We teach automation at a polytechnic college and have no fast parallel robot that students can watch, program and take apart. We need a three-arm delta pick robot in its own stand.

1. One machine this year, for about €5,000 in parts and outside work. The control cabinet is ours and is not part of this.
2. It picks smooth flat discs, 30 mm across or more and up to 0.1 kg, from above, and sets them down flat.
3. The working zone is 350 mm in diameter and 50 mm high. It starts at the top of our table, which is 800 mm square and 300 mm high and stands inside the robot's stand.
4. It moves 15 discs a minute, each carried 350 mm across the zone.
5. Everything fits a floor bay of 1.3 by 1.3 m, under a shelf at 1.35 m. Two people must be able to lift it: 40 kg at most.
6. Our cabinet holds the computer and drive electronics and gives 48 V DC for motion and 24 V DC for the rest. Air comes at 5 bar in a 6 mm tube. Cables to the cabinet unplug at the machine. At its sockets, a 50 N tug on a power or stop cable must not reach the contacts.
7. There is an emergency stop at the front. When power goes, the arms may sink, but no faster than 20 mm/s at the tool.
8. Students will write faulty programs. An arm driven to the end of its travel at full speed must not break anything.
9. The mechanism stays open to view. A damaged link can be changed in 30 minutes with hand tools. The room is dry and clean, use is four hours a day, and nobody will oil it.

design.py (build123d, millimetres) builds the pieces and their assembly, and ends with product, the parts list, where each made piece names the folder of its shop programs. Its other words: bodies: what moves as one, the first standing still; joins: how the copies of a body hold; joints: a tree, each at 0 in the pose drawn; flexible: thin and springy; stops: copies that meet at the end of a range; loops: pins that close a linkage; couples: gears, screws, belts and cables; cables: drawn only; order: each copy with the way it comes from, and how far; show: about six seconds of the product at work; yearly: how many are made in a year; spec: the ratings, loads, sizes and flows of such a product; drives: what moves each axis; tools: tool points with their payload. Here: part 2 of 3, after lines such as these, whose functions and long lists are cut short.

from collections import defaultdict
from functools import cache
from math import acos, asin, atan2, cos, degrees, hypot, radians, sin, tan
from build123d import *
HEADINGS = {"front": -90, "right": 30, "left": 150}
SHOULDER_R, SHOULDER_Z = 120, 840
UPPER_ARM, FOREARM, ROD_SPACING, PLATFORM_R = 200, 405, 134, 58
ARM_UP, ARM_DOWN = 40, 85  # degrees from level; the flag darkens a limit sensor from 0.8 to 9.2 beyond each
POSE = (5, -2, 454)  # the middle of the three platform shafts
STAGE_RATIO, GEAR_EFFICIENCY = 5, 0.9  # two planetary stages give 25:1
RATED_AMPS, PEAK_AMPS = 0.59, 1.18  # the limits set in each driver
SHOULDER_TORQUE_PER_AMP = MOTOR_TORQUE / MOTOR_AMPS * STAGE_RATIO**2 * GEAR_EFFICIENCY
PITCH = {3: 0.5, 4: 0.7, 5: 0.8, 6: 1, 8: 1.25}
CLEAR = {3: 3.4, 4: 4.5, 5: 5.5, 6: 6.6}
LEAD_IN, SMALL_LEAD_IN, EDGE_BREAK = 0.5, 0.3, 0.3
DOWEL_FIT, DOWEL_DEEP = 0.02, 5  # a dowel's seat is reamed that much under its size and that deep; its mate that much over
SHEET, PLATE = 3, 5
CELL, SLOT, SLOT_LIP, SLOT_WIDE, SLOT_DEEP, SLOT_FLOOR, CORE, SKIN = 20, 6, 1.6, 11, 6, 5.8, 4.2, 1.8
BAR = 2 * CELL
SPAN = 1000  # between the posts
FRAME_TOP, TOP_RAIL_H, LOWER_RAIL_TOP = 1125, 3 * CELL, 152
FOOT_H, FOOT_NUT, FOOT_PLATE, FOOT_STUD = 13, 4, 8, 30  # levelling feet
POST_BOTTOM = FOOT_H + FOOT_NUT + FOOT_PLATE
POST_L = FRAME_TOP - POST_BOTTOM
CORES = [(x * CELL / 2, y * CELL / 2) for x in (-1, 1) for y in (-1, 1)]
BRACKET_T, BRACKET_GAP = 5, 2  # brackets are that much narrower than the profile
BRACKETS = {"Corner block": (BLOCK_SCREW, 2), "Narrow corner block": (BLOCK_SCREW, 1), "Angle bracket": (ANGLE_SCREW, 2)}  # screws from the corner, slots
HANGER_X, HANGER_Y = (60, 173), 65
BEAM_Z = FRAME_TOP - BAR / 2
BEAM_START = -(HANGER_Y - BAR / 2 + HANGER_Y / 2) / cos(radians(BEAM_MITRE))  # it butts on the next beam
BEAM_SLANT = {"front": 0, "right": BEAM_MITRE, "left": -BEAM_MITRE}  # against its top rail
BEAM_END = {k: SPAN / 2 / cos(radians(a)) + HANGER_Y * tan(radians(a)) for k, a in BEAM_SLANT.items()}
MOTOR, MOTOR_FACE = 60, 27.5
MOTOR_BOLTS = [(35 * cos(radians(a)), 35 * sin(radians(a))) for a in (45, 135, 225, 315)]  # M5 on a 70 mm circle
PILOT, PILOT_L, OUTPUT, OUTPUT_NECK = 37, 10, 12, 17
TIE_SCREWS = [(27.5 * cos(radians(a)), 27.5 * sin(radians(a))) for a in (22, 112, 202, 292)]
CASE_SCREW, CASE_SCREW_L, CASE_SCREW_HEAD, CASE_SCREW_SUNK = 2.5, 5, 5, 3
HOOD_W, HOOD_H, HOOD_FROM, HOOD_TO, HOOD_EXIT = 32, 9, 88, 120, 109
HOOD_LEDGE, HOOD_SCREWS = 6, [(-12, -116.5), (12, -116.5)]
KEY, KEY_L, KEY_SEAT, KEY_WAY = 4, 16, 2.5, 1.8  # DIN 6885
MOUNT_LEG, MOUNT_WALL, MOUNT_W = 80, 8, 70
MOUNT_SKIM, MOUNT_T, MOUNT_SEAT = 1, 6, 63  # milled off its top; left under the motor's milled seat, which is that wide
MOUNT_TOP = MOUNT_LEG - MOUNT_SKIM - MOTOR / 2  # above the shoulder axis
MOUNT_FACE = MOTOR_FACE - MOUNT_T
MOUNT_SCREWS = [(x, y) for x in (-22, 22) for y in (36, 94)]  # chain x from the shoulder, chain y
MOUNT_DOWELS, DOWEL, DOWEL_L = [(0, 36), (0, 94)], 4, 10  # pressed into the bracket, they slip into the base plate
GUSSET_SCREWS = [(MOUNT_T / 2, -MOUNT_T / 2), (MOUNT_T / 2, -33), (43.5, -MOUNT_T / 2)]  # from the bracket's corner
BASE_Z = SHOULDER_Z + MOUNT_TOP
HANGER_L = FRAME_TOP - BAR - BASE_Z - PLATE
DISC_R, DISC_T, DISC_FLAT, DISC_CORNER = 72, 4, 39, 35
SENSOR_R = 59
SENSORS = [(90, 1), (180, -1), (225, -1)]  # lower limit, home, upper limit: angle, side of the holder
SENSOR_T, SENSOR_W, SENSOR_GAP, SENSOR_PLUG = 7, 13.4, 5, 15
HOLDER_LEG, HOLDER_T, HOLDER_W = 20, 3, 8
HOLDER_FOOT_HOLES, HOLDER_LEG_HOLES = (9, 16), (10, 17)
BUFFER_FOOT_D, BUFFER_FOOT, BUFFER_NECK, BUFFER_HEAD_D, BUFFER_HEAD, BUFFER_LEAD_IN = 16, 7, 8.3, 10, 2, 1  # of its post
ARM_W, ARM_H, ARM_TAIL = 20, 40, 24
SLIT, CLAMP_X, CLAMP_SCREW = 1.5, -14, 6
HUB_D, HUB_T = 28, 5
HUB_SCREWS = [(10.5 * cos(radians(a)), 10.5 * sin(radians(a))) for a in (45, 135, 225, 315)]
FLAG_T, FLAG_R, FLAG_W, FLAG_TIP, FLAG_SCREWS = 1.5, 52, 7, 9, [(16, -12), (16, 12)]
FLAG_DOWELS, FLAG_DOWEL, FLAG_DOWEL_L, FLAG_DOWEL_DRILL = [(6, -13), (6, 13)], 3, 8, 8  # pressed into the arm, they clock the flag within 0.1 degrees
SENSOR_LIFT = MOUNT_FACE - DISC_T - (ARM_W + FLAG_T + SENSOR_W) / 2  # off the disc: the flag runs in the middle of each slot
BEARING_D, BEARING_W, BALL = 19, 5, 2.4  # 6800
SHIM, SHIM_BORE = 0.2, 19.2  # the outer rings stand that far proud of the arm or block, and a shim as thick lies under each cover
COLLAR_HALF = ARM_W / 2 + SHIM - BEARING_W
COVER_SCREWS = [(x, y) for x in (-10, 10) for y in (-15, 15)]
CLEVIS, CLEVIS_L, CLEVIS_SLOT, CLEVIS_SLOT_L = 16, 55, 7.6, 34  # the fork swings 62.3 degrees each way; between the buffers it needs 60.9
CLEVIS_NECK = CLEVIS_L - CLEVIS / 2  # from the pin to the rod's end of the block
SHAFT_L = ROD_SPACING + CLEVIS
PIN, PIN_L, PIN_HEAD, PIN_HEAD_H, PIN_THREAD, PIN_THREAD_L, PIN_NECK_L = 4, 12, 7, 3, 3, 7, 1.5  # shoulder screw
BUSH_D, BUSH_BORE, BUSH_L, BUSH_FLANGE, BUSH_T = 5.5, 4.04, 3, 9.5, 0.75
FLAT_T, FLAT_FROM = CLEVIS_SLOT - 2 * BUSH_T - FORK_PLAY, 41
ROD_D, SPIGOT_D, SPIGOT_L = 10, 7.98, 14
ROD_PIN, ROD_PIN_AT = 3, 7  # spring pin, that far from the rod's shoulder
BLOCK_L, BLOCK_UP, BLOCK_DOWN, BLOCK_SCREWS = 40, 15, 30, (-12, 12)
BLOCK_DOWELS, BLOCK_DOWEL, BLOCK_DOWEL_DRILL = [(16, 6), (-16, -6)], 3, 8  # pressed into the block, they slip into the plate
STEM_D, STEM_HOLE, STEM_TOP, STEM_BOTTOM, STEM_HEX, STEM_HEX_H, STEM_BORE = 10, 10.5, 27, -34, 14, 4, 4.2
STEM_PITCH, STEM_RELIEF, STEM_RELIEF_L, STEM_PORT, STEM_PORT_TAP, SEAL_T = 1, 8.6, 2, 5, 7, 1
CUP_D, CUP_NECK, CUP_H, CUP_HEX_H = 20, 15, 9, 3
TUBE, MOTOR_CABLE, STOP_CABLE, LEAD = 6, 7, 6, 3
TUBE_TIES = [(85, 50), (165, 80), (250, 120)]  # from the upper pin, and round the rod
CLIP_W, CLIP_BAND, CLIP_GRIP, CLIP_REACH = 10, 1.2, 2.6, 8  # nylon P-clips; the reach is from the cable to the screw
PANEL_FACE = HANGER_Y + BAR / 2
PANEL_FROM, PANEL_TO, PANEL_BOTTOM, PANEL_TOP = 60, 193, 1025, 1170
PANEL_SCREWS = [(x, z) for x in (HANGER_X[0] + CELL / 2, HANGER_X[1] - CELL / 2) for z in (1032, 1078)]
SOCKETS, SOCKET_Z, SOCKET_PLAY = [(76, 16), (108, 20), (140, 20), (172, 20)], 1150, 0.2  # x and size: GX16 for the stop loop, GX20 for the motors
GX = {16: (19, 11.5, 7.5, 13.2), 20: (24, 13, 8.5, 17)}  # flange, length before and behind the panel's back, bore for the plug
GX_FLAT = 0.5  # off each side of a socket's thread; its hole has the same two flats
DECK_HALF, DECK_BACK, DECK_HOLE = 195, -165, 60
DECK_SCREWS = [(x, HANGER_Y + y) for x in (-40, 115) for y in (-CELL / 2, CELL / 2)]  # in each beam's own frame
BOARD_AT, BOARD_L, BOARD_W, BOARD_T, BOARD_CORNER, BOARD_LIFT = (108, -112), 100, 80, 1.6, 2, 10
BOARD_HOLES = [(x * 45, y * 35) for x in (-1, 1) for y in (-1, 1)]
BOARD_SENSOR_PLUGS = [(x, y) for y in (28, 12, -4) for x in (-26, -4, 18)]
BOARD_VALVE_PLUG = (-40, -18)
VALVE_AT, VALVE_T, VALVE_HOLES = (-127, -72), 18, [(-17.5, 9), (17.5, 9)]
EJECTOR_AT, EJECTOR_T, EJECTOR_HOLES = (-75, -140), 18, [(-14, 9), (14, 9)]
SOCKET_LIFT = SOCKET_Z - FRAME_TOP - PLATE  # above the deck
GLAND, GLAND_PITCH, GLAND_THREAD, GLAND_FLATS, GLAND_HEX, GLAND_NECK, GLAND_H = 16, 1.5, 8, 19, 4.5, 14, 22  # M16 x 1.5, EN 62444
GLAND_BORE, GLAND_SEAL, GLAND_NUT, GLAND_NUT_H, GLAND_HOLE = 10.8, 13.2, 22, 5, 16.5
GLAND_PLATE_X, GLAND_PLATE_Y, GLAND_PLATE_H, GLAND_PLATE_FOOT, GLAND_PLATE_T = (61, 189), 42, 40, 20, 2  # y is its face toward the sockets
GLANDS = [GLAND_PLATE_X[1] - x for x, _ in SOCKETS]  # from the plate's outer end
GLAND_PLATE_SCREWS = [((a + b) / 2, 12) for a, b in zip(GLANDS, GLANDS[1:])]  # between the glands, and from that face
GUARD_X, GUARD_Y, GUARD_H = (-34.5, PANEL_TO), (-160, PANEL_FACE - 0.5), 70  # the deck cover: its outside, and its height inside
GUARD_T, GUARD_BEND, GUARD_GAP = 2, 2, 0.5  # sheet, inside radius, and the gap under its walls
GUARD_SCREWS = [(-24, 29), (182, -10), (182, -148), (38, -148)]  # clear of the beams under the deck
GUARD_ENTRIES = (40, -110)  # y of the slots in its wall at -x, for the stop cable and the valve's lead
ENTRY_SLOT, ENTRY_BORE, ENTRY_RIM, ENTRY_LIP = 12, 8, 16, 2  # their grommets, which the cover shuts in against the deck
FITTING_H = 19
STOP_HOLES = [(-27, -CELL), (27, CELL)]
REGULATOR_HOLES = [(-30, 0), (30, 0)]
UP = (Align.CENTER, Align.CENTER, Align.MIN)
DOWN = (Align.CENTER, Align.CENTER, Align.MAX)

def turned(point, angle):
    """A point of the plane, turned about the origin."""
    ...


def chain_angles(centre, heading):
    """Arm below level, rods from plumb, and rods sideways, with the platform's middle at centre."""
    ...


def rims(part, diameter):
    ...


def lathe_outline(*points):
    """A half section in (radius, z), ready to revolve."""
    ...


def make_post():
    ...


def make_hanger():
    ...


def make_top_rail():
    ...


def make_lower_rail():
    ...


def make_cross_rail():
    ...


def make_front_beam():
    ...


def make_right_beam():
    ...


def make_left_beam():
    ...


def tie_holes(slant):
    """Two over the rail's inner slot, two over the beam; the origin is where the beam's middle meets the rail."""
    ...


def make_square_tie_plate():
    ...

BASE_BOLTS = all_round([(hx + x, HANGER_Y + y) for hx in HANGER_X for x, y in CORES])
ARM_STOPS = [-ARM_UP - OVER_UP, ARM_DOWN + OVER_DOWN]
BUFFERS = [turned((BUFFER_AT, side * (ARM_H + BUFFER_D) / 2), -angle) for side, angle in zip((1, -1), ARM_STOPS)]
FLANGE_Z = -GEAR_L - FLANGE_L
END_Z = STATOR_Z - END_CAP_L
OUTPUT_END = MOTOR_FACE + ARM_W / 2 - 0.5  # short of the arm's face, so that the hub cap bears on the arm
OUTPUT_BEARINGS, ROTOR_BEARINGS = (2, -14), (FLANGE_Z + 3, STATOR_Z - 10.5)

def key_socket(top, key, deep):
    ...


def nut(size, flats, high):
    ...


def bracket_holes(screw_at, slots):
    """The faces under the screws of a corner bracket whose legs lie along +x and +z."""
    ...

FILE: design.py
def make_bush():
    """Drawn as pressed into its H7 hole, where its bore comes to 4 E10: 0.02 to 0.09 of play on the pin."""
    r, bore = BUSH_D / 2, BUSH_BORE / 2
    with BuildPart() as bush:
        revolve(lathe_outline((bore + 0.2, BUSH_T), (BUSH_FLANGE / 2, BUSH_T), (BUSH_FLANGE / 2, 0), (r, 0), (r, BUSH_T - BUSH_L + 0.4),
                              (r - 0.25, BUSH_T - BUSH_L), (bore, BUSH_T - BUSH_L), (bore, BUSH_T - 0.2)), Axis.Z)
    return bush.part


def make_hinge_pin():
    """A shoulder screw, h8. Its shoulder is drawn tight on the inside of the tapped cheek at z = 0 and a nut locks it, so it turns with
    the clevis and only in the bushes; its head stays off the other cheek, and the fork is not pinched."""
    r, core, top = PIN / 2 - 0.005, PIN_THREAD / 2 - 0.4, PIN_L + PIN_HEAD_H
    with BuildPart() as pin:
        revolve(lathe_outline((0, -PIN_THREAD_L), (core, -PIN_THREAD_L), (PIN_THREAD / 2, 0.4 - PIN_THREAD_L), (PIN_THREAD / 2, -PIN_NECK_L), (core, -PIN_NECK_L), (core, 0),
                              (r, 0), (r, PIN_L), (PIN_HEAD / 2, PIN_L), (PIN_HEAD / 2, top - 0.5), (PIN_HEAD / 2 - 0.5, top), (0, top)), Axis.Z)
        key_socket(top, 2, 1.5)
    return pin.part


def make_rod_pin():
    """ISO 8752, drawn as driven in. Its slot faces -y, and is set along the rod."""
    with BuildPart() as pin:
        Cylinder(ROD_PIN / 2, CLEVIS, align=DOWN)
        chamfer(rims(pin, ROD_PIN), SMALL_LEAD_IN)
        Hole(ROD_PIN / 2 - 0.6)
        Box(0.36, ROD_PIN, CLEVIS, align=(Align.CENTER, Align.MAX, Align.MAX), mode=Mode.SUBTRACT)
    return pin.part


def make_photo_sensor():
    """Its fork opens toward -x, the shoulder axis; its plug sits at +x."""
    with BuildPart() as sensor:
        with BuildSketch(Plane.XZ):
            low, top = SENSOR_LIFT, SENSOR_LIFT + SENSOR_W
            near, far = (low + top - SENSOR_GAP) / 2, (low + top + SENSOR_GAP) / 2
            Polygon((-14, low), (10, low), (10, top), (4.5, top), (4.5, 20.5), (-4.5, 20.5), (-4.5, top), (-14, top), (-14, far), (-4.5, far), (-4.5, near), (-14, near), align=None)
            with Locations(*[(0, z) for z in HOLDER_LEG_HOLES]):
                Circle(1.6, mode=Mode.SUBTRACT)
        extrude(amount=SENSOR_T / 2, both=True)
        with Locations(((10 + SENSOR_PLUG) / 2, 0, SENSOR_LIFT + SENSOR_W / 2)):
            Box(SENSOR_PLUG - 10, 4.5, 9)
    return sensor.part


def standoff(size, flats, high):
    """Male below and female above, both threads two diameters long."""
    relief, corners, thread_l = 1.5 * PITCH[size], 0.59 * flats, 2 * size
    with BuildPart() as body:
        Cylinder(corners, high, align=UP)
        chamfer(body.edges().filter_by(GeomType.CIRCLE), 0.08 * flats)
        with BuildSketch():
            RegularPolygon(flats / 2, 6, major_radius=False, rotation=30)
        extrude(amount=high, mode=Mode.INTERSECT)
        with Locations((0, 0, high)):
            Cylinder(size / 2, thread_l, align=DOWN, mode=Mode.SUBTRACT)
        Cylinder(size / 2 - 0.65 * PITCH[size], relief, align=DOWN)
        with Locations((0, 0, -relief)):
            Cylinder(size / 2, thread_l - relief, align=DOWN)
        chamfer(body.edges().group_by(Axis.Z)[0], 0.6 * PITCH[size])
    return body.part


def make_post_cap():
    """It covers the sawn top of a post; its pegs are pressed into the cores."""
    with BuildPart() as cap:
        with BuildSketch():
            RectangleRounded(BAR, BAR, 1.5)
        extrude(amount=SHEET)
        chamfer(cap.edges().group_by(Axis.Z)[-1], 1)
        with Locations(*CORES):
            Cylinder(CORE / 2 + 0.04, 8, align=DOWN)
        chamfer(cap.edges().group_by(Axis.Z)[0], LEAD_IN)
    return cap.part


def make_grommet():
    r = DECK_HOLE / 2
    with BuildPart() as grommet:
        revolve(lathe_outline((r - 2, -1.5), (r + 1.5, -1.5), (r + 1.5, 0), (r, 0), (r, PLATE), (r + 1.5, PLATE), (r + 1.5, PLATE + 1.5), (r - 2, PLATE + 1.5)), Axis.Z)
    return grommet.part


def make_entry_grommet():
    """The cover's wall lies in its groove, from z = 0 down."""
    with BuildPart() as grommet:
        with Locations((0, 0, ENTRY_LIP / 2), (0, 0, -GUARD_T - ENTRY_LIP / 2)):
            Cylinder(ENTRY_RIM / 2, ENTRY_LIP)
        fillet(grommet.edges(), 0.8)
        Cylinder(ENTRY_SLOT / 2, GUARD_T, align=DOWN)
        Hole(ENTRY_BORE / 2)
        fillet(rims(grommet, ENTRY_BORE), 0.4)
    return grommet.part


def make_gland_body():
    """Its hexagon bears on the plate at z = 0; the cable comes from +z."""
    r, bore, pocket = GLAND / 2, GLAND_BORE / 2, GLAND_SEAL / 2
    with BuildPart() as body:
        revolve(lathe_outline((bore, -GLAND_THREAD), (r - 0.7, -GLAND_THREAD), (r, 0.7 - GLAND_THREAD), (r, GLAND_NECK), (pocket, GLAND_NECK), (pocket, GLAND_HEX), (bore, GLAND_HEX)), Axis.Z)
        add(nut(GLAND_BORE, GLAND_FLATS, GLAND_HEX))
    return body.part


def make_gland_cap():
    """The dome nut, whose cone closes the seal."""
    r, mouth, low, dome = GLAND / 2, GLAND_BORE / 2, GLAND_HEX + 1, GLAND_FLATS / 2 - 0.5
    with BuildPart() as cap:
        revolve(lathe_outline((r, low), (dome, low), (dome, GLAND_H), (mouth, GLAND_H), (mouth, GLAND_H - 2), (GLAND_SEAL / 2, GLAND_NECK + 1), (r, GLAND_NECK + 0.5)), Axis.Z)
        fillet(cap.faces().sort_by(Axis.Z)[-1].outer_wire().edges(), 3)
        with Locations((0, 0, low)):
            add(nut(GLAND, GLAND_FLATS, GLAND_NECK - low))
    return cap.part


def gland_seal(cable_d):
    """Drawn as closed on the cable's jacket."""
    r, pocket = cable_d / 2, GLAND_SEAL / 2
    with BuildPart() as seal:
        revolve(lathe_outline((r, GLAND_HEX), (pocket, GLAND_HEX), (pocket, GLAND_NECK + 1), (GLAND_BORE / 2, GLAND_H - 2), (r, GLAND_H - 2)), Axis.Z)
    return seal.part


def panel_socket(size, *rings):
    """GX series: the panel's back lies on the flange at z = 0, the plug comes from +z. Each ring is its diameter and its number of pins."""
    flange, front, back, bore = GX[size]
    r = size / 2
    with BuildPart() as socket:
        revolve(lathe_outline((0, -back), (r, -back), (r, -2.5), (flange / 2, -2.5), (flange / 2, 0), (r, 0), (r, front), (bore / 2, front), (bore / 2, 1), (0, 1)), Axis.Z)
        with Locations(*[(s * r, 0, 0) for s in (-1, 1)]):
            Box(2 * GX_FLAT, size, front, align=UP, mode=Mode.SUBTRACT)
        with Locations((0, bore / 2, 1)):
            Box(2.2, 1.2, front, align=UP, mode=Mode.SUBTRACT)  # for the plug's key
        for across, pins in rings:
            with Locations((0, 0, -12)), PolarLocations(across / 2, pins):
                Cylinder(0.5, front + 10, align=UP)
    return socket.part


# ======== Bought: air

def push_in_fitting(thread, thread_l, flats, orifice):
    """For 6 mm tube. The hexagon seats at z = 0."""
    # The G1/8 size comes with an O-ring under its hexagon, which is not drawn
    with BuildPart() as fitting:
        revolve(lathe_outline((0, -thread_l), (thread / 2 - 0.5, -thread_l), (thread / 2, 0.5 - thread_l), (thread / 2, 0), (5.9, 0), (5.9, 15.9), (5.3, 16.5), (0, 16.5)), Axis.Z)
        with BuildSketch():
            RegularPolygon(flats / 2, 6, major_radius=False)
        extrude(amount=4)
        Hole(orifice / 2)
        with Locations((0, 0, 2)):
            Cylinder(TUBE / 2 + 0.1, 15, align=UP, mode=Mode.SUBTRACT)
        with Locations((0, 0, 12)):
            Cylinder(TUBE / 2 + 1, 5, align=UP, mode=Mode.SUBTRACT)
    return fitting.part


def make_release_collar():
    with BuildPart() as collar:
        revolve(lathe_outline((3.1, 12), (4, 12), (4, 17.6), (5, 17.6), (5, FITTING_H), (3.1, FITTING_H)), Axis.Z)
    return collar.part


def make_cup_spigot():
    with BuildPart() as spigot:
        revolve(lathe_outline((1, 6), (2, 6), (2.5, 5.5), (2.5, 0), (2.5, -5), (3.2, -5), (2.5, -7.5), (1, -7.5)), Axis.Z)
        with BuildSketch():
            RegularPolygon(4, 6, major_radius=False)
            Circle(1, mode=Mode.SUBTRACT)
        extrude(amount=-CUP_HEX_H)
    return spigot.part


def make_cup():
    top, low = -CUP_HEX_H, -CUP_HEX_H - CUP_H
    with BuildPart() as cup:
        revolve(lathe_outline((2.5, top), (CUP_NECK / 2 - 0.5, top), (CUP_NECK / 2, top - 0.5), (CUP_NECK / 2, top - 5), (CUP_D / 2, low + 0.5), (CUP_D / 2, low),
                              (6, low + 2.5), (2.5, low + 2.5), (2.5, -7.5), (3.2, -5), (2.5, -5)), Axis.Z)
    return cup.part


def make_valve_body():
    """3/2 valve lying on its side: outlet at +y, supply and exhaust at -y, all G1/8."""
    with BuildPart() as body:
        Box(44, 27, VALVE_T, align=UP)
        fillet(body.edges().filter_by(Axis.X), 1)
        with Locations(*VALVE_HOLES):
            Hole(1.65)
        with Locations(*[Pos(x, y, VALVE_T / 2) * Rot(90, 0, 0) for x, y in ((0, 13.5), (-8, -13.5), (8, -13.5))]):
            Hole(9.73 / 2, 8)
    return body.part


def make_valve_coil():
    with BuildPart() as coil:
        with BuildSketch(Plane.XY.offset(0.3)):
            Polygon((22, -13), (60, -13), (60, 38), (35, 38), (35, 13), (22, 13), align=None)
        extrude(amount=VALVE_T - 0.6)
        with Locations(Pos(60, 0, VALVE_T / 2) * Rot(0, 90, 0)):
            Cylinder(6, 4, align=UP)
        with Locations(Pos(47, 38, VALVE_T / 2) * Rot(-90, 0, 0)):
            Cylinder(6, 8, align=UP)  # the plug's gland
    return coil.part


def make_ejector():
    """Supply at -x, through the nozzle to the silencer at +x; the vacuum port is at -y."""
    with BuildPart() as ejector:
        Box(44, 28, EJECTOR_T, align=UP)
        fillet(ejector.edges().filter_by(Axis.Z), 2)
        with Locations(*EJECTOR_HOLES):
            Hole(1.65)
        with Locations(Pos(0, -4, EJECTOR_T / 2) * Rot(0, 90, 0)):
            Cylinder(6, 64)
            Hole(0.5)
            with Locations((0, 0, -32), (0, 0, 32)):
                Hole(TUBE / 2 + 0.1, 14)
        with Locations(Pos(0, -4, EJECTOR_T / 2) * Rot(90, 0, 0)):
            with Locations((0, 0, 9)):
                Cylinder(6, 11, align=UP)
            Cylinder(1.5, 20, align=UP, mode=Mode.SUBTRACT)
            with Locations((0, 0, 20)):
                Hole(TUBE / 2 + 0.1, 14)
    return ejector.part


def make_regulator():
    """Its bracket lies on z = 0; y is up, the air runs along x. Knob above, filter bowl below, gauge in front."""
    with BuildPart() as regulator:
        with BuildSketch():
            RectangleRounded(76, 18, 3)
            with Locations(*REGULATOR_HOLES):
                Circle(CLEAR[5] / 2, mode=Mode.SUBTRACT)
        extrude(amount=SHEET)
        with Locations((0, 0, SHEET)):
            Box(28, 28, 30, align=UP)
        with Locations((0, 0, SHEET + 30)):
            Cylinder(13, 10, align=UP)
        with Locations(Pos(0, 0, 18) * Rot(-90, 0, 0)):
            Cylinder(11, 46, align=UP)
            Cylinder(12.5, 58, align=DOWN)
            Cylinder(3, 66, align=DOWN)
        with Locations(Pos(0, 0, 22) * Rot(0, 90, 0)):
            Cylinder(6, 46)
            Hole(TUBE / 2 + 0.1)
    return regulator.part


TIE_OFFSET = (ROD_D + TUBE) / 2 + 0.2


def make_tube_tie():
    """Drawn shut round a rod, on z, and the tube beside it at +x."""
    with BuildPart() as tie:
        with BuildSketch():
            for grow, mode in ((1, Mode.ADD), (0, Mode.SUBTRACT)):
                Circle(ROD_D / 2 + grow, mode=mode)
                with Locations((TIE_OFFSET / 2, 0)):
                    SlotCenterToCenter(TIE_OFFSET, TUBE + 0.4 + 2 * grow, mode=mode)
            with Locations((2, ROD_D / 2 + 2)):
                Rectangle(4.5, 3.5)
        extrude(amount=1.25, both=True)
    return tie.part


def p_clip(d):
    """The lower leg lies on z = 0, the cable runs along y above x = 0, and the screw stands at +x."""
    r, b, upper, end = (d + CLIP_BAND) / 2, 1 + CLIP_BAND / 2, CLIP_GRIP - CLIP_BAND / 2, d / 2 + CLIP_REACH + 5
    eye = d / 2 + CLIP_BAND
    fall = degrees(asin((eye - upper - b) / (r + b)))
    knee = (r + b) * cos(radians(fall))
    with BuildPart() as clip:
        with BuildLine(Plane.XZ) as path:
            Line((end, CLIP_BAND / 2), (0, CLIP_BAND / 2))
            CenterArc((0, eye), r, -90, -270 - fall)
            CenterArc((knee, upper + b), b, 180 - fall, 90 + fall)
            Line((knee, upper), (end, upper))
        with BuildSketch(Plane((end, 0, CLIP_BAND / 2), x_dir=(0, 1, 0), z_dir=(-1, 0, 0))):
            Rectangle(CLIP_W, CLIP_BAND)
        sweep(path=path.line)
        with Locations((d / 2 + CLIP_REACH, 0)):
            Hole(2.2)
        fillet(clip.edges().filter_by(Axis.Z).group_by(Axis.X)[-1], 0.4 * CLIP_W)
    return clip.part


# ======== Bought: the stop button, with its back on z = 0 and its gland toward +x

def make_stop_box():
    with BuildPart() as box:
        with BuildSketch():
            RectangleRounded(68, 68, 5)
        extrude(amount=27)
        offset(amount=-2, openings=box.faces().sort_by(Axis.Z)[-1])
        with Locations(*STOP_HOLES):
            Cylinder(4, SHEET, align=UP)
            Hole(CLEAR[4] / 2)
        with Locations(Pos(33, 0, 13.5) * Rot(0, 90, 0)):
            Cylinder(9, 18, align=UP)
            Hole(STOP_CABLE / 2 + 0.1, 18)
    return box.part


def make_stop_lid():
    with BuildPart() as lid:
        with BuildSketch(Plane.XY.offset(27)):
            RectangleRounded(68, 68, 5)
        extrude(amount=26)
        offset(amount=-2, openings=lid.faces().sort_by(Axis.Z)[0])
        Hole(11)
    return lid.part


def make_stop_button():
    with BuildPart() as button:
        revolve(lathe_outline((0, 14), (14.5, 14), (14.5, 51), (11, 51), (11, 53), (14.5, 53), (14.5, 64), (9, 64), (9, 73), (20, 73), (20, 92), (0, 92)), Axis.Z)
        fillet(button.edges().sort_by(Axis.Z)[-1], 9)
    return button.part


# ======== Where each copy sits, what it moves with, and the order of assembly

places, bodies, joins, order = defaultdict(list), defaultdict(list, frame=[]), [], []
nuts_in = defaultdict(list)


def put(piece, place, body="frame"):
    """Adds a copy and gives its name."""
    places[piece].append(place)
    name = f"{piece}-{len(places[piece])}"
    bodies[body].append(name)
    return name


def place_of(name):
    piece, _, number = name.rpartition("-")
    return places[piece][int(number) - 1]


def point(place, *xyz):
    return [round(v, 3) for v in (place * Pos(*xyz)).position]


def way(place, *xyz):
    return [round(v, 6) for v in (place * Pos(*xyz)).position - place.position]


def step(names, place, toward, travel):
    """The copies come from that side of place."""
    return {"put": [names] if isinstance(names, str) else names, "from": way(place, *toward), "travel": travel}


def screws(piece, spots, body="frame"):
    """Parallel screws, driven in one step."""
    return step([put(piece, spot, body) for spot in spots], spots[0], (0, 0, 1), int(piece.rpartition("x")[2]) + 2)


def slot_screws(profile, spots, grip, size=5):
    """Screws through something grip thick, into nuts in the profile's slots."""
    along = Vector(way(place_of(profile), *((0, 0, 1) if profile.startswith(("Post", "Hanger")) else (1, 0, 0))))
    for spot in spots:
        seat = Plane(point(spot, 0, 0, -grip - SLOT_LIP), x_dir=along, z_dir=way(spot, 0, 0, 1))
        nuts_in[profile].append(put(f"Slot nut M{size}", seat.location))
    return screws(f"Screw M{size}x{round(grip) + 5}", spots)


def corner(piece, at, first, first_way, second, second_way):
    """A bracket in the corner of two profiles: one leg lies on each and points that way."""
    place = Plane(at, x_dir=first_way, z_dir=second_way).location
    holes = bracket_holes(*BRACKETS[piece])
    return [step(put(piece, place), place, (0.7071, 0, 0.7071), 15),
            *(slot_screws(profile, [place * h for h in pair], BRACKET_T) for profile, pair in zip((first, second), holes))]


def with_nuts(profile, length, more=()):
    """The profile, with its nuts pushed in from one end to their places, where their sprung balls keep them."""
    along = (0, 0, 1) if profile.startswith(("Post", "Hanger")) else (1, 0, 0)
    return {"group": profile, "steps": [{"put": [profile]}, {"put": nuts_in[profile], "from": way(place_of(profile), *along), "travel": length + 20}, *more]}


WORLD, ABOVE, BELOW = Location(), (0, 0, 1), (0, 0, -1)
CHAIN = {k: Rot(0, 0, a) for k, a in HEADINGS.items()}
SIDES = [Rot(0, 0, a) for a in (0, 90, 180, 270)]  # right, rear, left, front: x points out through that side
HALF, POST_AT = SPAN / 2, SPAN / 2 + BAR / 2

# ---- Posts and rails
posts = []
for side in SIDES:
    foot = side * Pos(POST_AT, POST_AT, 0)
    posts.append(put("Post", foot * Pos(0, 0, POST_BOTTOM)))
    under = foot * Pos(0, 0, POST_BOTTOM - FOOT_PLATE)
    order += [with_nuts(posts[-1], POST_L, [
        step(put("Foot plate", under), WORLD, BELOW, 10),
        screws("Sunk screw M5x20", [under * Pos(x, y, 0) * Rot(180, 0, 0) for x, y in CORES]),
        step(put("Foot nut", foot * Pos(0, 0, FOOT_H)), WORLD, BELOW, 10),
        step(put("Levelling foot", foot * Pos(0, 0, FOOT_H)), WORLD, BELOW, FOOT_STUD + 5)])]
order += [{"put": ["@" + posts[0]]}]
top_rails = [put("Top rail", side * Pos(POST_AT, 0, FRAME_TOP - TOP_RAIL_H / 2) * Rot(0, 0, 90)) for side in SIDES]
for k in (1, 2, 3, 0):
    side = SIDES[k]
    piece, block, out = ("Cross rail", "Narrow corner block", POST_AT + CELL / 2) if k % 2 else ("Lower rail", "Corner block", POST_AT)
    lower = put(piece, side * Pos(out, 0, LOWER_RAIL_TOP - CELL / 2) * Rot(0, 0, 90))
    for rail in (lower, top_rails[k]):
        order += [with_nuts(rail, SPAN), step("@" + rail, side, (1, 0, 0), 60)]
    for end, post in ((-1, posts[k - 1]), (1, posts[k])):
        if end > 0 and k:
            order += [step("@" + post, side, (0, 1, 0), 30)]
        inward = way(side, 0, -end, 0)
        order += [*corner(block, point(side, out, end * HALF, LOWER_RAIL_TOP), lower, inward, post, ABOVE),
                  *corner("Corner block", point(side, POST_AT, end * HALF, FRAME_TOP - TOP_RAIL_H), top_rails[k], inward, post, BELOW)]
for k, side in enumerate(SIDES):
    order += corner("Angle bracket", point(side, HALF, HALF, BEAM_Z), top_rails[k], way(side, 0, -1, 0), top_rails[(k + 1) % 4], way(side, -1, 0, 0))
caps = [put("Post cap", side * Pos(POST_AT, POST_AT, FRAME_TOP)) for side in SIDES]
joins += [[cap, post, "press"] for cap, post in zip(caps, posts)]
order += [step(caps, WORLD, ABOVE, 12)]

# ---- Beams, deck, hangers
DECK = CHAIN["left"] * Pos(0, 0, FRAME_TOP)
ON_DECK = DECK * Pos(0, 0, PLATE)
beams, hangers = {}, {}
for (k, chain), rail in zip(CHAIN.items(), (3, 0, 2)):
    beams[k] = put(f"{k.capitalize()} beam", chain * Pos(0, HANGER_Y, BEAM_Z))
    end = chain * Pos(BEAM_END[k], HANGER_Y, FRAME_TOP) * Rot(0, 0, -BEAM_SLANT[k])
    spots = [end * Pos(x, y, PLATE) for x, y in tie_holes(BEAM_SLANT[k])]
    plate = put("Slanted tie plate" if BEAM_SLANT[k] else "Square tie plate", end * Pos(0, 0, PLATE) * Rot(180, 0, 0) if BEAM_SLANT[k] < 0 else end)
    order += [with_nuts(beams[k], BEAM_END[k] - BEAM_START), step(plate, WORLD, ABOVE, 10), slot_screws(top_rails[rail], spots[:2], PLATE),
              step("@" + beams[k], WORLD, BELOW, 70), slot_screws(beams[k], spots[2:], PLATE)]
deck = put("Deck", DECK)
order += [step(deck, WORLD, ABOVE, 10)]
for k, chain in CHAIN.items():
    order += [slot_screws(beams[k], [chain * Pos(x, y, FRAME_TOP + PLATE) for x, y in DECK_SCREWS], PLATE)]
    hangers[k] = [put("Hanger", chain * Pos(x, HANGER_Y, BASE_Z + PLATE)) for x in HANGER_X]
    for hanger, x, outward in zip(hangers[k], HANGER_X, (-1, 1)):
        order += [with_nuts(hanger, HANGER_L), step("@" + hanger, WORLD, BELOW, 20),
                  *corner("Angle bracket", point(chain, x + outward * BAR / 2, HANGER_Y, FRAME_TOP - BAR), beams[k], way(chain, outward, 0, 0), hanger, BELOW)]


def cross_shaft(holder, lie, holder_body, shaft_place, shaft_body):
    """Shaft, bearings, bushes, shims and covers in an arm's tip or a platform block. holder and shaft_place have y along the shaft."""
    shaft = put("Cross shaft", shaft_place * Rot(-90, 0, 0), shaft_body)
    cartridge = [{"put": [shaft]}]
    for s in (-1, 1):
        seat = Rot(-s * 90, 0, 0) * Pos(0, 0, COLLAR_HALF)
        inner, outer = put("Bearing inner ring", shaft_place * seat, shaft_body), put("Bearing outer ring", holder * seat, holder_body)
        joins.append([inner, shaft, "press"])
        cartridge.append(step([inner, outer], holder, (0, s, 0), SHAFT_L / 2))
    for s in (-1, 1):  # a bearing doesn't pass over a bush's flange
        bushes = [put("Flanged bush", shaft_place * Pos(s * FLAT_T / 2, end * ROD_SPACING / 2, 0) * Rot(0, s * 90, 0), shaft_body) for end in (-1, 1)]
        joins.extend([bush, shaft, "press"] for bush in bushes)
        cartridge.append(step(bushes, shaft_place, (s, 0, 0), BUSH_L + 2))

    def cover(face):
        return [step(put("Shim", face, holder_body), face, ABOVE, SHAFT_L / 2), step(put("Bearing cover", face * Pos(0, 0, SHIM), holder_body), face, ABOVE, SHAFT_L / 2),
                screws("Screw M3x10", [face * Pos(x, y, SHIM + SHEET) for x, y in COVER_SCREWS], holder_body)]

    first, second = (holder * Rot(-s * 90, 0, 0) * Pos(0, 0, ARM_W / 2) * Rot(0, 0, lie) for s in (-1, 1))
    return [*cover(first), {"group": shaft, "steps": cartridge}, step("@" + shaft, second, ABOVE, SHAFT_L / 2 + ARM_W + SHEET + 1), *cover(second)]


def press_dowels(piece, spots, host, toward, body="frame"):
    """Parallel dowels, pressed into one piece from that side."""
    dowels = [put(piece, spot, body) for spot in spots]
    joins.extend([pin, host, "press"] for pin in dowels)
    return step(dowels, WORLD, toward, DOWEL_DEEP + 2)


# ---- Drives and arms. They go on the base plate on the bench, and the whole head is then lifted to the hangers.
BASE = CHAIN["front"] * Pos(0, 0, BASE_Z)
head_steps = [{"put": [put("Base plate", BASE)]}]
joints, stops, loops, couples, drives = [], [], [], [], []
SHOULDER, ARM, ELBOW, WRIST, SWING, ARM_ANGLE, SENSOR_AT = {}, {}, {}, {}, {}, {}, {}

for k, chain in CHAIN.items():
    ARM_ANGLE[k], lean, SWING[k] = chain_angles(POSE, HEADINGS[k])
    SHOULDER[k] = chain * Pos(SHOULDER_R, 0, SHOULDER_Z)
    ARM[k] = SHOULDER[k] * Rot(0, ARM_ANGLE[k], 0)
    ELBOW[k] = ARM[k] * Pos(UPPER_ARM, 0, 0) * Rot(0, lean - ARM_ANGLE[k], 0)
    WRIST[k] = Pos(POSE) * chain * Pos(PLATFORM_R, 0, 0) * Rot(0, lean, 0)
    to_motor = Pos(0, MOTOR_FACE, 0) * Rot(90, 0, 0)
    motor, mount, arm_body = SHOULDER[k] * to_motor, SHOULDER[k] * Pos(0, MOUNT_FACE, MOUNT_TOP), f"{k} arm"

    bracket = put("Motor bracket", mount)
    steps = [{"put": [bracket]}, press_dowels("Dowel", [SHOULDER[k] * Pos(x, y, MOUNT_TOP - DOWEL_DEEP) for x, y in MOUNT_DOWELS], bracket, ABOVE)]
    for s in (-1, 1):
        gusset = mount * Pos(s * (MOUNT_W + SHEET) / 2 - SHEET / 2, 0, 0) * Plane.YZ.location
        steps += [step(put("Gusset", gusset), mount, (s, 0, 0), 10),
                  screws("Black screw M3x10", [mount * Pos(s * (MOUNT_W / 2 + SHEET), y, z) * Rot(0, s * 90, 0) for y, z in GUSSET_SCREWS])]
    fixed = {piece: put(piece, motor) for piece in ("Gear housing", "Motor flange", "Stator", "Windings", "End cap", "Resolver", "Cable hood")}
    inside = [put(piece, motor * Pos(0, 0, z)) for piece, seats in (("Output bearing", OUTPUT_BEARINGS), ("Rotor bearing", ROTOR_BEARINGS)) for z in seats]
    heads = [*(put("Case screw", motor * Pos(x, y, END_Z + CASE_SCREW_SUNK) * Rot(180, 0, 0)) for x, y in TIE_SCREWS),
             *(put("Case screw", motor * Pos(x, MOTOR / 2 + HOOD_LEDGE, z) * Rot(-90, 0, 0)) for x, z in HOOD_SCREWS)]
    output, carrier, rotor = put("Output shaft", ARM[k] * to_motor, arm_body), put("First carrier", motor, f"{k} carrier"), put("Rotor", motor, f"{k} rotor")
    steps += [step([*fixed.values(), *inside, *heads, output, carrier, rotor], motor, BELOW, OUTPUT_END + 45)]

    disc = motor * Pos(0, 0, MOUNT_T)
    sensor_steps, SENSOR_AT[k] = [], []
    for angle, s in SENSORS:
        sensor = disc * Rot(0, 0, angle) * Pos(SENSOR_R, 0, DISC_T)
        holder = sensor * Rot(0, 0, 90 - s * 90) * Pos(0, SENSOR_T / 2, 0)
        SENSOR_AT[k].append(sensor)
        name = put("Sensor holder", holder)
        sensor_steps.append([{"group": name, "steps": [{"put": [name]}, step(put("Photo sensor", sensor), holder, (0, -1, 0), 10),
                                                       screws("Button screw M3x10", [holder * Pos(0, -SENSOR_T, z) * Rot(90, 0, 0) for z in HOLDER_LEG_HOLES])]},
                             step("@" + name, disc, ABOVE, 30),
                             screws("Screw M3x6", [holder * Pos(0, y, HOLDER_T) for y in HOLDER_FOOT_HOLES])])
    steps += [{"group": f"{k} disc", "steps": [{"put": [put("Sensor disc", disc)]}, *sensor_steps[1], *sensor_steps[2]]}, step(f"@{k} disc", motor, ABOVE, OUTPUT_END),
              screws("Screw M5x16", [disc * Pos(x, y, DISC_T) for x, y in MOTOR_BOLTS])]
    key = put("Key", ARM[k] * Pos(OUTPUT / 2 - KEY_SEAT, 0, 0) * Plane.YZ.location, arm_body)
    steps += [step(key, ARM[k], (1, 0, 0), 10)]

    arm = put("Upper arm", ARM[k], arm_body)
    elbow_steps = cross_shaft(ARM[k] * Pos(UPPER_ARM, 0, 0), 0, arm_body, ELBOW[k], f"{k} elbow shaft")
    flag, hub = ARM[k] * Pos(0, ARM_W / 2, 0) * Rot(-90, 0, 0), ARM[k] * Pos(0, -ARM_W / 2, 0) * Rot(90, 0, 0)
    dowels = press_dowels("Flag dowel", [flag * Pos(x, y, -DOWEL_DEEP) for x, y in FLAG_DOWELS], arm, way(flag, *ABOVE), arm_body)
    steps += [{"group": arm_body, "steps": [{"put": [arm]}, dowels, *elbow_steps, step(put("Flag", flag, arm_body), flag, ABOVE, 10),
                                            screws("Button screw M3x6", [flag * Pos(x, y, FLAG_T) for x, y in FLAG_SCREWS], arm_body)]},
              step("@" + arm_body, hub, ABOVE, ARM_W + 10),
              screws("Screw M6x35", [ARM[k] * Pos(CLAMP_X, 0, ARM_H / 2)], arm_body), step(put("Hub cap", hub, arm_body), hub, ABOVE, 10),
              screws("Black screw M3x12", [hub * Pos(x, y, HUB_T) for x, y in HUB_SCREWS], arm_body), screws("Black screw M4x12", [hub * Pos(0, 0, HUB_T)], arm_body),
              *sensor_steps[0]]  # the top sensor stands over the clamp screw, so it comes last
    joins += [[arm, output, "clamp"], [key, output, "press"]]

    seats = [disc * Pos(x, y, DISC_T) for x, y in BUFFERS]
    buffers = [put("Buffer", seat * Pos(0, 0, BUFFER_FOOT)) for seat in seats]
    steps += [step([put("Buffer post", seat) for seat in seats], disc, ABOVE, 30), screws("Sunk screw M5x10", [seat * Pos(0, 0, -DISC_T) * Rot(180, 0, 0) for seat in seats]),
              step(buffers, disc, ABOVE, 20)]
    stops += [{"joint": f"{k} shoulder", "at": round(angle - ARM_ANGLE[k], 1), "between": [arm, buffer]} for angle, buffer in zip(ARM_STOPS, buffers)]

    head_steps += [{"group": f"{k} drive", "steps": steps}, step(f"@{k} drive", WORLD, BELOW, 60),
                   screws("Screw M4x12", [SHOULDER[k] * Pos(x, y, MOUNT_TOP + PLATE) for x, y in MOUNT_SCREWS])]

    axis = {"type": "hinge", "on": "frame", "axis": way(chain, 0, 1, 0)}
    joints += [{"name": f"{k} shoulder", **axis, "moves": arm_body, "at": point(SHOULDER[k], 0, MOTOR_FACE, 0),
                "range": [round(-ARM_UP - ARM_ANGLE[k], 1), round(ARM_DOWN - ARM_ANGLE[k], 1)]},
               {"name": f"{k} carrier", **axis, "moves": f"{k} carrier", "at": point(motor, 0, 0, -45)},
               {"name": f"{k} rotor", **axis, "moves": f"{k} rotor", "at": point(motor, 0, 0, FLANGE_Z)}]
    couples += [{"follows": f"{k} carrier", "drive": f"{k} shoulder", "ratio": STAGE_RATIO, "between": [carrier, output], "unit": True},
                {"follows": f"{k} rotor", "drive": f"{k} carrier", "ratio": STAGE_RATIO, "between": [rotor, carrier], "unit": True}]
    # The driver's two current limits set both torques; on 48 V the motor gives the rated one up to 1,000 rpm
    drives += [{"joint": f"{k} shoulder", "by": [fixed["Stator"], rotor], "speed": 240,
                "rated": round(RATED_AMPS * SHOULDER_TORQUE_PER_AMP, 1), "peak": round(PEAK_AMPS * SHOULDER_TORQUE_PER_AMP, 1)}]
order += [{"group": "head", "steps": head_steps}, step("@head", WORLD, BELOW, 40), screws("Screw M5x16", [BASE * Pos(x, y, 0) * Rot(180, 0, 0) for x, y in BASE_BOLTS])]

# ---- Platform
PLATFORM = Pos(POSE) * CHAIN["front"] * Pos(0, 0, -BLOCK_DOWN - SHEET)
CUP, FITTING = PLATFORM * Pos(0, 0, STEM_BOTTOM - SEAL_T), PLATFORM * Pos(0, 0, STEM_TOP + SEAL_T)
steps = [{"put": [put("Platform plate", PLATFORM, "platform")]}, step(put("Cup stem", PLATFORM, "platform"), WORLD, BELOW, STEM_TOP + 2),
         step(put("Stem nut", PLATFORM * Pos(0, 0, SHEET), "platform"), WORLD, ABOVE, STEM_TOP),
         step(put("Sealing washer", FITTING * Pos(0, 0, -SEAL_T), "platform"), WORLD, ABOVE, 5),
         step([put("Cup fitting", FITTING, "platform"), put("Cup fitting collar", FITTING, "platform")], WORLD, ABOVE, 10),
         step(put("Sealing washer", CUP, "platform"), WORLD, BELOW, 5),
         step([put("Cup spigot", CUP, "platform"), put("Vacuum cup", CUP, "platform")], WORLD, BELOW, 10)]
for k, chain in CHAIN.items():
    seat = Pos(POSE) * chain * Pos(PLATFORM_R, 0, 0)
    block = put("Platform block", seat, "platform")
    block_steps = cross_shaft(seat, 90, "platform", WRIST[k], f"{k} platform shaft")
    dowels = press_dowels("Block dowel", [seat * Pos(x, y, -BLOCK_DOWN - SHEET) for x, y in BLOCK_DOWELS], block, BELOW, "platform")
    steps += [{"group": block, "steps": [{"put": [block]}, dowels, *block_steps]}, step("@" + block, WORLD, ABOVE, 60),
              screws("Button screw M3x10", [seat * Pos(x, 0, -BLOCK_DOWN - SHEET) * Rot(180, 0, 0) for x in BLOCK_SCREWS], "platform")]
order += [{"group": "platform", "steps": steps}]


def hinge_pin(clevis_place, body):
    """Shoulder screw and lock nut, through a clevis and the bushes of a cross shaft."""
    seat, back = clevis_place * Pos(-CLEVIS_SLOT / 2, 0, 0) * Rot(0, 90, 0), clevis_place * Pos(-CLEVIS / 2, 0, 0) * Rot(0, -90, 0)
    return [step(put("Hinge pin", seat, body), seat, ABOVE, PIN_L + PIN_THREAD_L + 2), step(put("Pin nut", back, body), back, ABOVE, 5)]


# ---- Forearms: the front pair is hung first and takes the platform; the others are hooked in at both ends
ROD = {}
for k in CHAIN:
    lower_pins = []
    for s, letter in ((-1, "A"), (1, "B")):
        body, y = f"{k} rod {letter}", s * ROD_SPACING / 2
        top = ROD[k, letter] = ELBOW[k] * Pos(0, y, 0) * Rot(SWING[k], 0, 0)
        rod = put("Rod", top * Pos(0, 0, -FOREARM / 2), body)
        steps = [{"put": [rod]}]
        bottom = top * Pos(0, 0, -FOREARM) * Rot(180, 0, 0)
        for end in (top, bottom):
            across = end * Pos(0, CLEVIS / 2, ROD_PIN_AT - CLEVIS_NECK) * Rot(-90, 0, 0)
            clevis, pin = put("Clevis", end, body), put("Rod pin", across, body)
            joins += [[pin, clevis, "press"], [pin, rod, "press"]]
            steps += [step(clevis, end, ABOVE, SPIGOT_L + 2), step(pin, across, ABOVE, CLEVIS + 2)]
        order += [{"group": body, "steps": steps},
                  step("@" + body, top, BELOW, 20) if k == "front" else {"put": ["@" + body], "path": [way(top, 0, 0, 14), way(ELBOW[k], 0, s * 17, 0), way(top, 40, 0, 0)]},
                  *hinge_pin(top, body)]
        lower_pins += hinge_pin(bottom, body)
    order += [step("@platform", top, BELOW, 20)] * (k == "front") + lower_pins

    along, across = way(CHAIN[k], 0, 1, 0), way(ELBOW[k], 1, 0, 0)
    joints += [{"name": f"{k} elbow", "type": "hinge", "on": f"{k} arm", "moves": f"{k} elbow shaft", "at": point(ELBOW[k], 0, 0, 0), "axis": along},
               *({"name": f"{k} upper pin {letter}", "type": "hinge", "on": f"{k} elbow shaft", "moves": f"{k} rod {letter}", "at": point(ROD[k, letter], 0, 0, 0), "axis": across}
                 for letter in "AB"),
               {"name": f"{k} lower pin", "type": "hinge", "on": f"{k} rod A", "moves": f"{k} platform shaft", "at": point(ROD[k, "A"], 0, 0, -FOREARM), "axis": across}]
    loops += [{"between": [f"{k} rod B", f"{k} platform shaft"], "at": point(ROD[k, "B"], 0, 0, -FOREARM), "axis": across}]
    if k == "front":
        joints += [{"name": "platform hinge", "type": "hinge", "on": f"{k} platform shaft", "moves": "platform", "at": point(WRIST[k], 0, 0, 0), "axis": along}]
    else:
        loops += [{"between": [f"{k} platform shaft", "platform"], "at": point(WRIST[k], 0, s * (ARM_W - BEARING_W) / 2, 0), "axis": along} for s in (-1, 1)]  # its two bearings

for z, angle in TUBE_TIES:
    tie = put("Tube tie", ROD["right", "B"] * Pos(0, 0, -z) * Rot(0, 0, angle), "right rod B")
    joins.append([tie, "Rod-4", "tie"])
    order += [{"put": [tie], "in_place": "tied"}]

# ---- Socket panel, board, air and stop button
PANEL = CHAIN["left"] * Pos(0, PANEL_FACE + SHEET, 0) * Rot(-90, 0, 0)  # z points out of its face
panel = put("Socket panel", CHAIN["left"] * Pos(PANEL_FROM, PANEL_FACE + SHEET, PANEL_BOTTOM) * Rot(90, 0, 0))
order += [step(panel, PANEL, ABOVE, 10)]
for hanger, pair in zip(hangers["left"], (PANEL_SCREWS[:2], PANEL_SCREWS[2:])):
    order += [slot_screws(hanger, [PANEL * Pos(x, -z, 0) for x, z in pair], SHEET, 4)]
SOCKET_AT = [PANEL * Pos(x, -SOCKET_Z, -SHEET) for x, _ in SOCKETS]
order += [step([put(piece, at) for piece, at in zip(["Stop socket"] + ["Motor socket"] * 3, SOCKET_AT)], PANEL, BELOW, 16),
          step([put(f"Socket nut M{size}", at * Pos(0, 0, SHEET)) for at, (_, size) in zip(SOCKET_AT, SOCKETS)], PANEL, ABOVE, 14)]

grommet = put("Grommet", DECK)
joins.append([grommet, deck, "snap"])
BOARD = ON_DECK * Pos(*BOARD_AT, BOARD_LIFT)
VALVE, EJECTOR = ON_DECK * Pos(*VALVE_AT) * Rot(0, 0, 180), ON_DECK * Pos(*EJECTOR_AT)
VALVE_OUT, VALVE_IN = VALVE * Pos(0, 13.5, VALVE_T / 2) * Rot(-90, 0, 0), VALVE * Pos(-8, -13.5, VALVE_T / 2) * Rot(90, 0, 0)
order += [step(grommet, WORLD, ABOVE, 10),
          step([put("Standoff", BOARD * Pos(x, y, -BOARD_LIFT)) for x, y in BOARD_HOLES], WORLD, ABOVE, 10), step(put("Interface board", BOARD), WORLD, ABOVE, 10),
          screws("Button screw M3x6", [BOARD * Pos(x, y, BOARD_T) for x, y in BOARD_HOLES]),
          step([put("Valve body", VALVE), put("Valve coil", VALVE)], WORLD, ABOVE, 10), screws("Screw M3x22", [VALVE * Pos(x, y, VALVE_T) for x, y in VALVE_HOLES]),
          *(step([put("Valve fitting", port), put("Valve fitting collar", port)], port, ABOVE, 8) for port in (VALVE_IN, VALVE_OUT)),
          step(put("Ejector", EJECTOR), WORLD, ABOVE, 10), screws("Screw M3x22", [EJECTOR * Pos(x, y, EJECTOR_T) for x, y in EJECTOR_HOLES])]

GLAND_PLATE = ON_DECK * Pos(GLAND_PLATE_X[1], GLAND_PLATE_Y, 0) * Rot(0, 0, 180)
GLAND_AT = [GLAND_PLATE * Pos(x, GLAND_PLATE_T, SOCKET_LIFT) * Rot(-90, 0, 0) for x in GLANDS]
order += [step(put("Gland plate", GLAND_PLATE), WORLD, ABOVE, 50), screws("Screw M3x6", [GLAND_PLATE * Pos(x, y, GLAND_PLATE_T) for x, y in GLAND_PLATE_SCREWS])]
for at, seal in zip(GLAND_AT, ["Stop gland seal"] + ["Motor gland seal"] * 3):
    order += [step([put("Gland body", at), put(seal, at), put("Gland cap", at)], at, ABOVE, GLAND_THREAD + 2),
              step(put("Gland nut", at * Pos(0, 0, -GLAND_PLATE_T - GLAND_NUT_H)), at, BELOW, GLAND_THREAD)]

STOP_ENTRY, VALVE_ENTRY = (ON_DECK * Pos(GUARD_X[0], y, ENTRY_RIM / 2) * Rot(0, -90, 0) for y in GUARD_ENTRIES)  # z points out of the cover
order += [step([put("Cover standoff", ON_DECK * Pos(x, y, 0)) for x, y in GUARD_SCREWS], WORLD, ABOVE, 10),
          step([put("Entry grommet", at) for at in (STOP_ENTRY, VALVE_ENTRY)], WORLD, ABOVE, 10), step(put("Deck cover", ON_DECK), WORLD, ABOVE, GUARD_H + 10),
          screws("Screw M4x8", [ON_DECK * Pos(x, y, GUARD_H + GUARD_T) for x, y in GUARD_SCREWS])]

RAIL_FACE = Pos(0, -HALF - BAR, FRAME_TOP - TOP_RAIL_H / 2) * Rot(90, 0, 0)  # outside of the front top rail: z out, y up
REGULATOR, STOP = RAIL_FACE * Pos(240, CELL, 0), RAIL_FACE * Pos(-200, 0, 0)
order += [step(put("Filter regulator", REGULATOR), REGULATOR, ABOVE, 10), slot_screws(top_rails[3], [REGULATOR * Pos(x, y, SHEET) for x, y in REGULATOR_HOLES], SHEET),
          step(put("Stop box", STOP), STOP, ABOVE, 10), slot_screws(top_rails[3], [STOP * Pos(x, y, SHEET) for x, y in STOP_HOLES], SHEET, 4),
          step([put("Stop lid", STOP), put("Stop button", STOP)], STOP, ABOVE, 20)]


def clip_on(profile, d, frame, screw, normal, toward):
    """A P-clip screwed into a slot, its eye that way from the screw. Gives the eye's place, with y along the cable."""
    seat = frame * Plane(screw, x_dir=-Vector(toward), z_dir=normal).location
    place = seat * Pos(-d / 2 - CLIP_REACH, 0, 0)
    order.extend([step(put(f"Clip {d}", place), place, ABOVE, 10), slot_screws(profile, [seat * Pos(0, 0, CLIP_GRIP)], CLIP_GRIP, 4)])
    return place * Pos(0, 0, d / 2 + CLIP_BAND)


NEAR, FAR, INNER = HANGER_Y - BAR / 2, HANGER_Y + BAR / 2, HANGER_X[0]
MOTOR_EYE = {k: clip_on(hangers[k][0], MOTOR_CABLE, chain, (INNER - CELL / 2, NEAR, BASE_Z + 158), (0, -1, 0), ABOVE) for k, chain in CHAIN.items()}
LEAD_EYE = {k: clip_on(hangers[k][0], LEAD, chain, (INNER + CELL / 2, NEAR, BASE_Z + 110), (0, -1, 0), (1, 0, 0)) for k, chain in CHAIN.items()}
PAIR_EYE = {k: clip_on(hangers[k][0], 2 * LEAD, chain, (INNER - CELL / 2, FAR, BASE_Z + 115), (0, 1, 0), (-1, 0, 0)) for k, chain in CHAIN.items()}
TUBE_EYE = clip_on(hangers["right"][1], TUBE, CHAIN["right"], (HANGER_X[1] - CELL / 2, FAR, BASE_Z + 70), (0, 1, 0), (1, 0, 0))
RAIL_EYE = clip_on(top_rails[3], STOP_CABLE, RAIL_FACE, (-90, 0, 0), ABOVE, (0, 1, 0))
STOP_EYES, AIR_EYES = ([clip_on(beams["front"], d, WORLD, (HANGER_Y + s * CELL / 2, y, FRAME_TOP), ABOVE, (s, 0, 0)) for y in (-400, -220)]
                       for d, s in ((STOP_CABLE, -1), (TUBE, 1)))


# ======== Cables and tubes

def run(place, *points, body="frame"):
    return [(body, Vector(point(place, *p)), None) for p in points]


def held(place, heading, *points, body="frame"):
    """Points where a plug, fitting or clip gives the cable its direction."""
    return [(body, Vector(point(place, *p)), Vector(way(place, *heading))) for p in points]


def cable(d, finish, *runs):
    stations, through = sum(runs, []), []
    for k, (body, at, heading) in enumerate(stations):
        if heading is None:
            behind, ahead = at - stations[k - 1][1], stations[k + 1][1] - at
            heading = (behind / behind.length**2 + ahead / ahead.length**2).normalized()
        through.append([body, [round(v, 2) for v in at], [round(v, 3) for v in heading]])
    return {"d": d, "finish": finish, "through": through}


# Rails. Mains, drivers, supplies, safety relay and computer stand in a cabinet of their own and are left out; only 48 V and 24 V DC reach the robot.
#   48 V 10 A drive rail, fused, through the safety relay, with a 55 V clamp for braking: three closed-loop drivers, each by one GX20-12 socket (5 A a pin)
#     and one cable to its motor: four phase leads on pins 1 to 4; the resolver's excitation, sine and cosine as three screened
#     twisted pairs on 5 to 10; their screens on 11; the motor case's earth on 12.
#   Sockets: a gland clamps the jacket of each motor cable and of the stop cable 33 mm before the pins. The cores lie slack from there, and each
#     solder cup has a heat-shrink sleeve; the cable is drawn whole up to the pins
#   Torque limit: each driver holds the phase current to 1.18 A, which is 15.9 N m at the shoulder and under the gear head's peak, also when
#     the arm is blocked. More than 0.59 A (8 N m) for a second, or 1 degree of following error, puts it in alarm. The limits are stored in
#     the drivers, where no program changes them. Teaching and homing run at 24 degrees a second and 0.4 A: 5.4 N m, about 80 N at the cup.
#   Dynamic brake: the motors have no friction brake. A relay behind each driver, fed by the drive rail, shorts both phases with its NC
#     contacts whenever that rail is off or the driver is in alarm. At 0.42 N m/A and 1.5 ohm a phase, the 1.4 to 2.8 N m of weight and
#     payload then turn a shoulder by 1 to 2 degrees a second: the platform creeps down at 5 to 10 mm/s, to the table or the lower buffers.
#   24 V 1 A control rail, by the D-sub plug J1 of the interface board and its fuse,
#     each by a 3-core lead, their outputs back through J1 to isolated inputs in the cabinet; the valve (2.5 W) on J11, switched by Q1.
#     Each lead ends in a keyed XH plug, and the lead is drawn straight into its socket
#   Stop loop, category 1: the button's two NC contacts, by a 4-core cable and the GX16-4 socket, to the safety relay. Its instant contacts
#     have the drivers brake to rest; 0.3 s later its timed contacts cut the drive rail, and the dynamic brake takes the load.
#   Limits: each limit sensor conducts while it is lit, and works its driver's own limit input, so a broken lead acts as a limit too. It trips
#     0.8 degrees beyond the range, 1.4 at the latest, and the driver brakes with its peak current: from 240 degrees a second the arm stands within
#     4.5 more going down and 2.3 going up, short of the buffer. With the platform at the rim of its reach, the buffer takes the rest in 1.5 mm.
#   Homing: each arm rises slowly to its home sensor, and turns back if it finds the upper limit first. The buffers keep the flag from passing a limit.
#   Air, 0.5 MPa into the regulator's free port: filter regulator, valve, ejector, blue tube, stem, cup. With the valve off, the cup vents through the ejector.
cables = []
OUTWARD, INWARD, ALONG, BACK = (1, 0, 0), (-1, 0, 0), (0, 1, 0), (0, -1, 0)
PLUG_TOP = BOARD_T + 8
LANE_Z, LANE_BEND, LEAD_BEND = PLATE + SOCKET_LIFT, 25, 4 * LEAD
LANES = {"left": (1, (14, -25), -47), "right": (2, (7, -31), -56), "front": (3, (-2, -28), -65)}  # of the motor cables: socket, way out of the deck's hole, y along the deck


def through(eye, heading, aside=0):
    """Straight through a clip."""
    return held(eye, heading, *[(aside, s * heading[1] * (CLIP_W / 2 + 1), 0) for s in (-1, 1)])


def into_socket(n):
    """Straight through a gland to the pins of its socket."""
    return held(GLAND_AT[n], BELOW, (0, 0, GLAND_H + 2), (0, 0, -GLAND_THREAD)) + held(SOCKET_AT[n], ABOVE, (0, 0, -12))


for n, (k, chain) in enumerate(CHAIN.items()):
    head, hole = chain * Pos(0, 0, SHOULDER_Z), chain * Pos(0, 0, FRAME_TOP)
    socket, way_out, lane = LANES[k]
    gland_x = SOCKETS[socket][0]
    cables.append(cable(MOTOR_CABLE, "black rubber",
                        held(head, ABOVE, (SHOULDER_R, MOTOR_FACE + HOOD_EXIT, MOTOR / 2 + HOOD_H)), run(head, (118, 130, 115), (114, 94, 168), (104, 50, 204)),
                        held(MOTOR_EYE[k], BACK, (0, 28, 0)), through(MOTOR_EYE[k], BACK), run(head, (23, 32, 226), (9, 11, 250)),
                        held(hole, ABOVE, (5, 4, -6)), held(DECK, (*turned(BACK, 12), 0), (*way_out, LANE_Z)),
                        held(DECK, OUTWARD, (38, lane, LANE_Z), (gland_x - LANE_BEND, lane, LANE_Z)), held(DECK, ALONG, (gland_x, lane + LANE_BEND, LANE_Z)), into_socket(socket)))
    leads = [run(head, (112, 26, 112)) + through(LEAD_EYE[k], BACK) + run(head, (66, 30, 190), (30, 20, 202), (4, 26, 228)),
             run(head, (39, 80, 14), (48, 112, 50), (46, 104, 115)) + through(PAIR_EYE[k], BACK, -LEAD / 2) + run(head, (22, 82, 194), (0, 56, 208), (-5, 28, 250)),
             run(head, (60, 60, -42), (58, 96, 0), (55, 114, 50), (51, 106, 115)) + through(PAIR_EYE[k], BACK, LEAD / 2) + run(head, (24, 86, 197), (-5, 58, 208), (-10, 26, 250))]
    for m, (sensor, lead) in enumerate(zip(SENSOR_AT[k], leads)):
        x, y = BOARD_SENSOR_PLUGS[3 * n + m]
        plug, high = sensor * Pos(SENSOR_PLUG, 0, SENSOR_LIFT + SENSOR_W / 2), 38 + 12 * n + 4 * (m if n else 2 - m)
        bend = run(plug, (7.8, 0, -3.2)) + held(plug, BELOW, (11, 0, -11))
        riser = turned((22, 0), 86 + 14 * m)
        over, down = Vector(turned(riser, HEADINGS[k] - HEADINGS["left"])), Vector(BOARD_AT) + (x, y)
        across, level = (down - over).normalized(), Vector(0, 0, high)
        cables.append(cable(LEAD, "black rubber", held(plug, OUTWARD, (0, 0, 0)), bend if m else [], lead,
                            held(hole, ABOVE, (*riser, 0), (*riser, high - LEAD_BEND)),
                            held(DECK, across, over + across * LEAD_BEND + level, down - across * LEAD_BEND + level),
                            held(DECK, BELOW, down + level - (0, 0, LEAD_BEND)), held(BOARD, BELOW, (x, y, BOARD_T + 1))))
PORT = EJECTOR * Pos(0, -4, EJECTOR_T / 2)
cables += [
    cable(4, "black rubber", held(BOARD, ABOVE, (*BOARD_VALVE_PLUG, BOARD_T + 1), (*BOARD_VALVE_PLUG, PLUG_TOP)), run(DECK, (46, -125, 44), (4, -113, 22)),
          held(VALVE_ENTRY, ABOVE, (0, 0, -8), (0, 0, 6)), run(DECK, (-85, -112, 22), (-125, -133, 29), (-158, -144, 19)), held(VALVE, BACK, (47, 52, VALVE_T / 2), (47, 46, VALVE_T / 2))),
    cable(STOP_CABLE, "grey plastic", held(STOP, OUTWARD, (50, 0, 13.5), (60, 0, 13.5)), through(RAIL_EYE, ALONG),
          run(Pos(0, 0, FRAME_TOP), (-30, -545, 3), (8, -520, 10), (28, -460, 10)), *(through(eye, ALONG) for eye in STOP_EYES),
          run(DECK, (-104, 76, 18), (-72, 48, 15)), held(STOP_ENTRY, BELOW, (0, 0, 6), (0, 0, -8)),
          held(DECK, OUTWARD, (8, 40, 16)), held(DECK, BACK, (32, 16, 20)), held(DECK, OUTWARD, (54, -6, 24)), into_socket(0)),
    cable(TUBE, "#4aa8e0 plastic", held(REGULATOR, INWARD, (-12, 0, 22), (-36, 0, 22)), run(Pos(0, 0, FRAME_TOP), (150, -548, 6), (108, -490, 16)),
          *(through(eye, BACK) for eye in AIR_EYES), run(Pos(0, 0, FRAME_TOP), (88, -140, 16)), held(VALVE_IN, BELOW, (0, 0, FITTING_H + 12), (0, 0, 3))),
    cable(TUBE, "#4aa8e0 plastic", held(VALVE_OUT, ABOVE, (0, 0, 3), (0, 0, 36)), run(PORT, (-46, 6.5, 0)), held(PORT, OUTWARD, (-31, 0, 0), (-19, 0, 0))),
    # The tube to the cup has a loop at the shoulder and a bow at the platform, which give it the length for the whole range
    cable(TUBE, "#4aa8e0 plastic", held(PORT, BACK, (0, -7, 0), (0, -22, 0)), run(ON_DECK, (-44, -208, 9)),
          run(CHAIN["right"], (180, 140, FRAME_TOP - 25), (176, 102, FRAME_TOP - 100)), through(TUBE_EYE, BACK),
          run(SHOULDER["right"], (62, 114, 64), (88, 160, 22)), run(ARM["right"], (152, 190, 40), (200, 138, 50), body="right arm"),
          run(ROD["right", "B"], (17, 24, 28), (14, 16, -30), body="right rod B"),
          held(ROD["right", "B"], BELOW, *[(*turned((TIE_OFFSET, 0), angle), -z) for z, angle in TUBE_TIES], body="right rod B"),
          run(ROD["right", "B"], (-22, -2, -292), body="right rod B"), run(Pos(POSE), (38, 26, 96), (14, -10, 76), body="platform"),
          held(FITTING, BELOW, (0, 0, FITTING_H + 8), (0, 0, 3), body="platform")),
]


def move(x, y, z, seconds):
    """The three shoulders, with the platform at that place."""
    return {"move": {f"{k} shoulder": round(chain_angles((x, y, z), a)[0] - ARM_ANGLE[k], 1) for k, a in HEADINGS.items()}, "seconds": seconds}


if __name__ == "__main__":
    def copies(piece, shape):
        return [place * shape for place in places[piece]]

    assembly = Compound(children=[
        *copies("Post", make_post()),  # Post
        *copies("Top rail", make_top_rail()),  # Top rail
        *copies("Lower rail", make_lower_rail()),  # Lower rail
        *copies("Cross rail", make_cross_rail()),  # Cross rail
        *copies("Front beam", make_front_beam()),  # Front beam
        *copies("Right beam", make_right_beam()),  # Right beam
        *copies("Left beam", make_left_beam()),  # Left beam
        *copies("Hanger", make_hanger()),  # Hanger
        *copies("Square tie plate", make_square_tie_plate()),  # Square tie plate
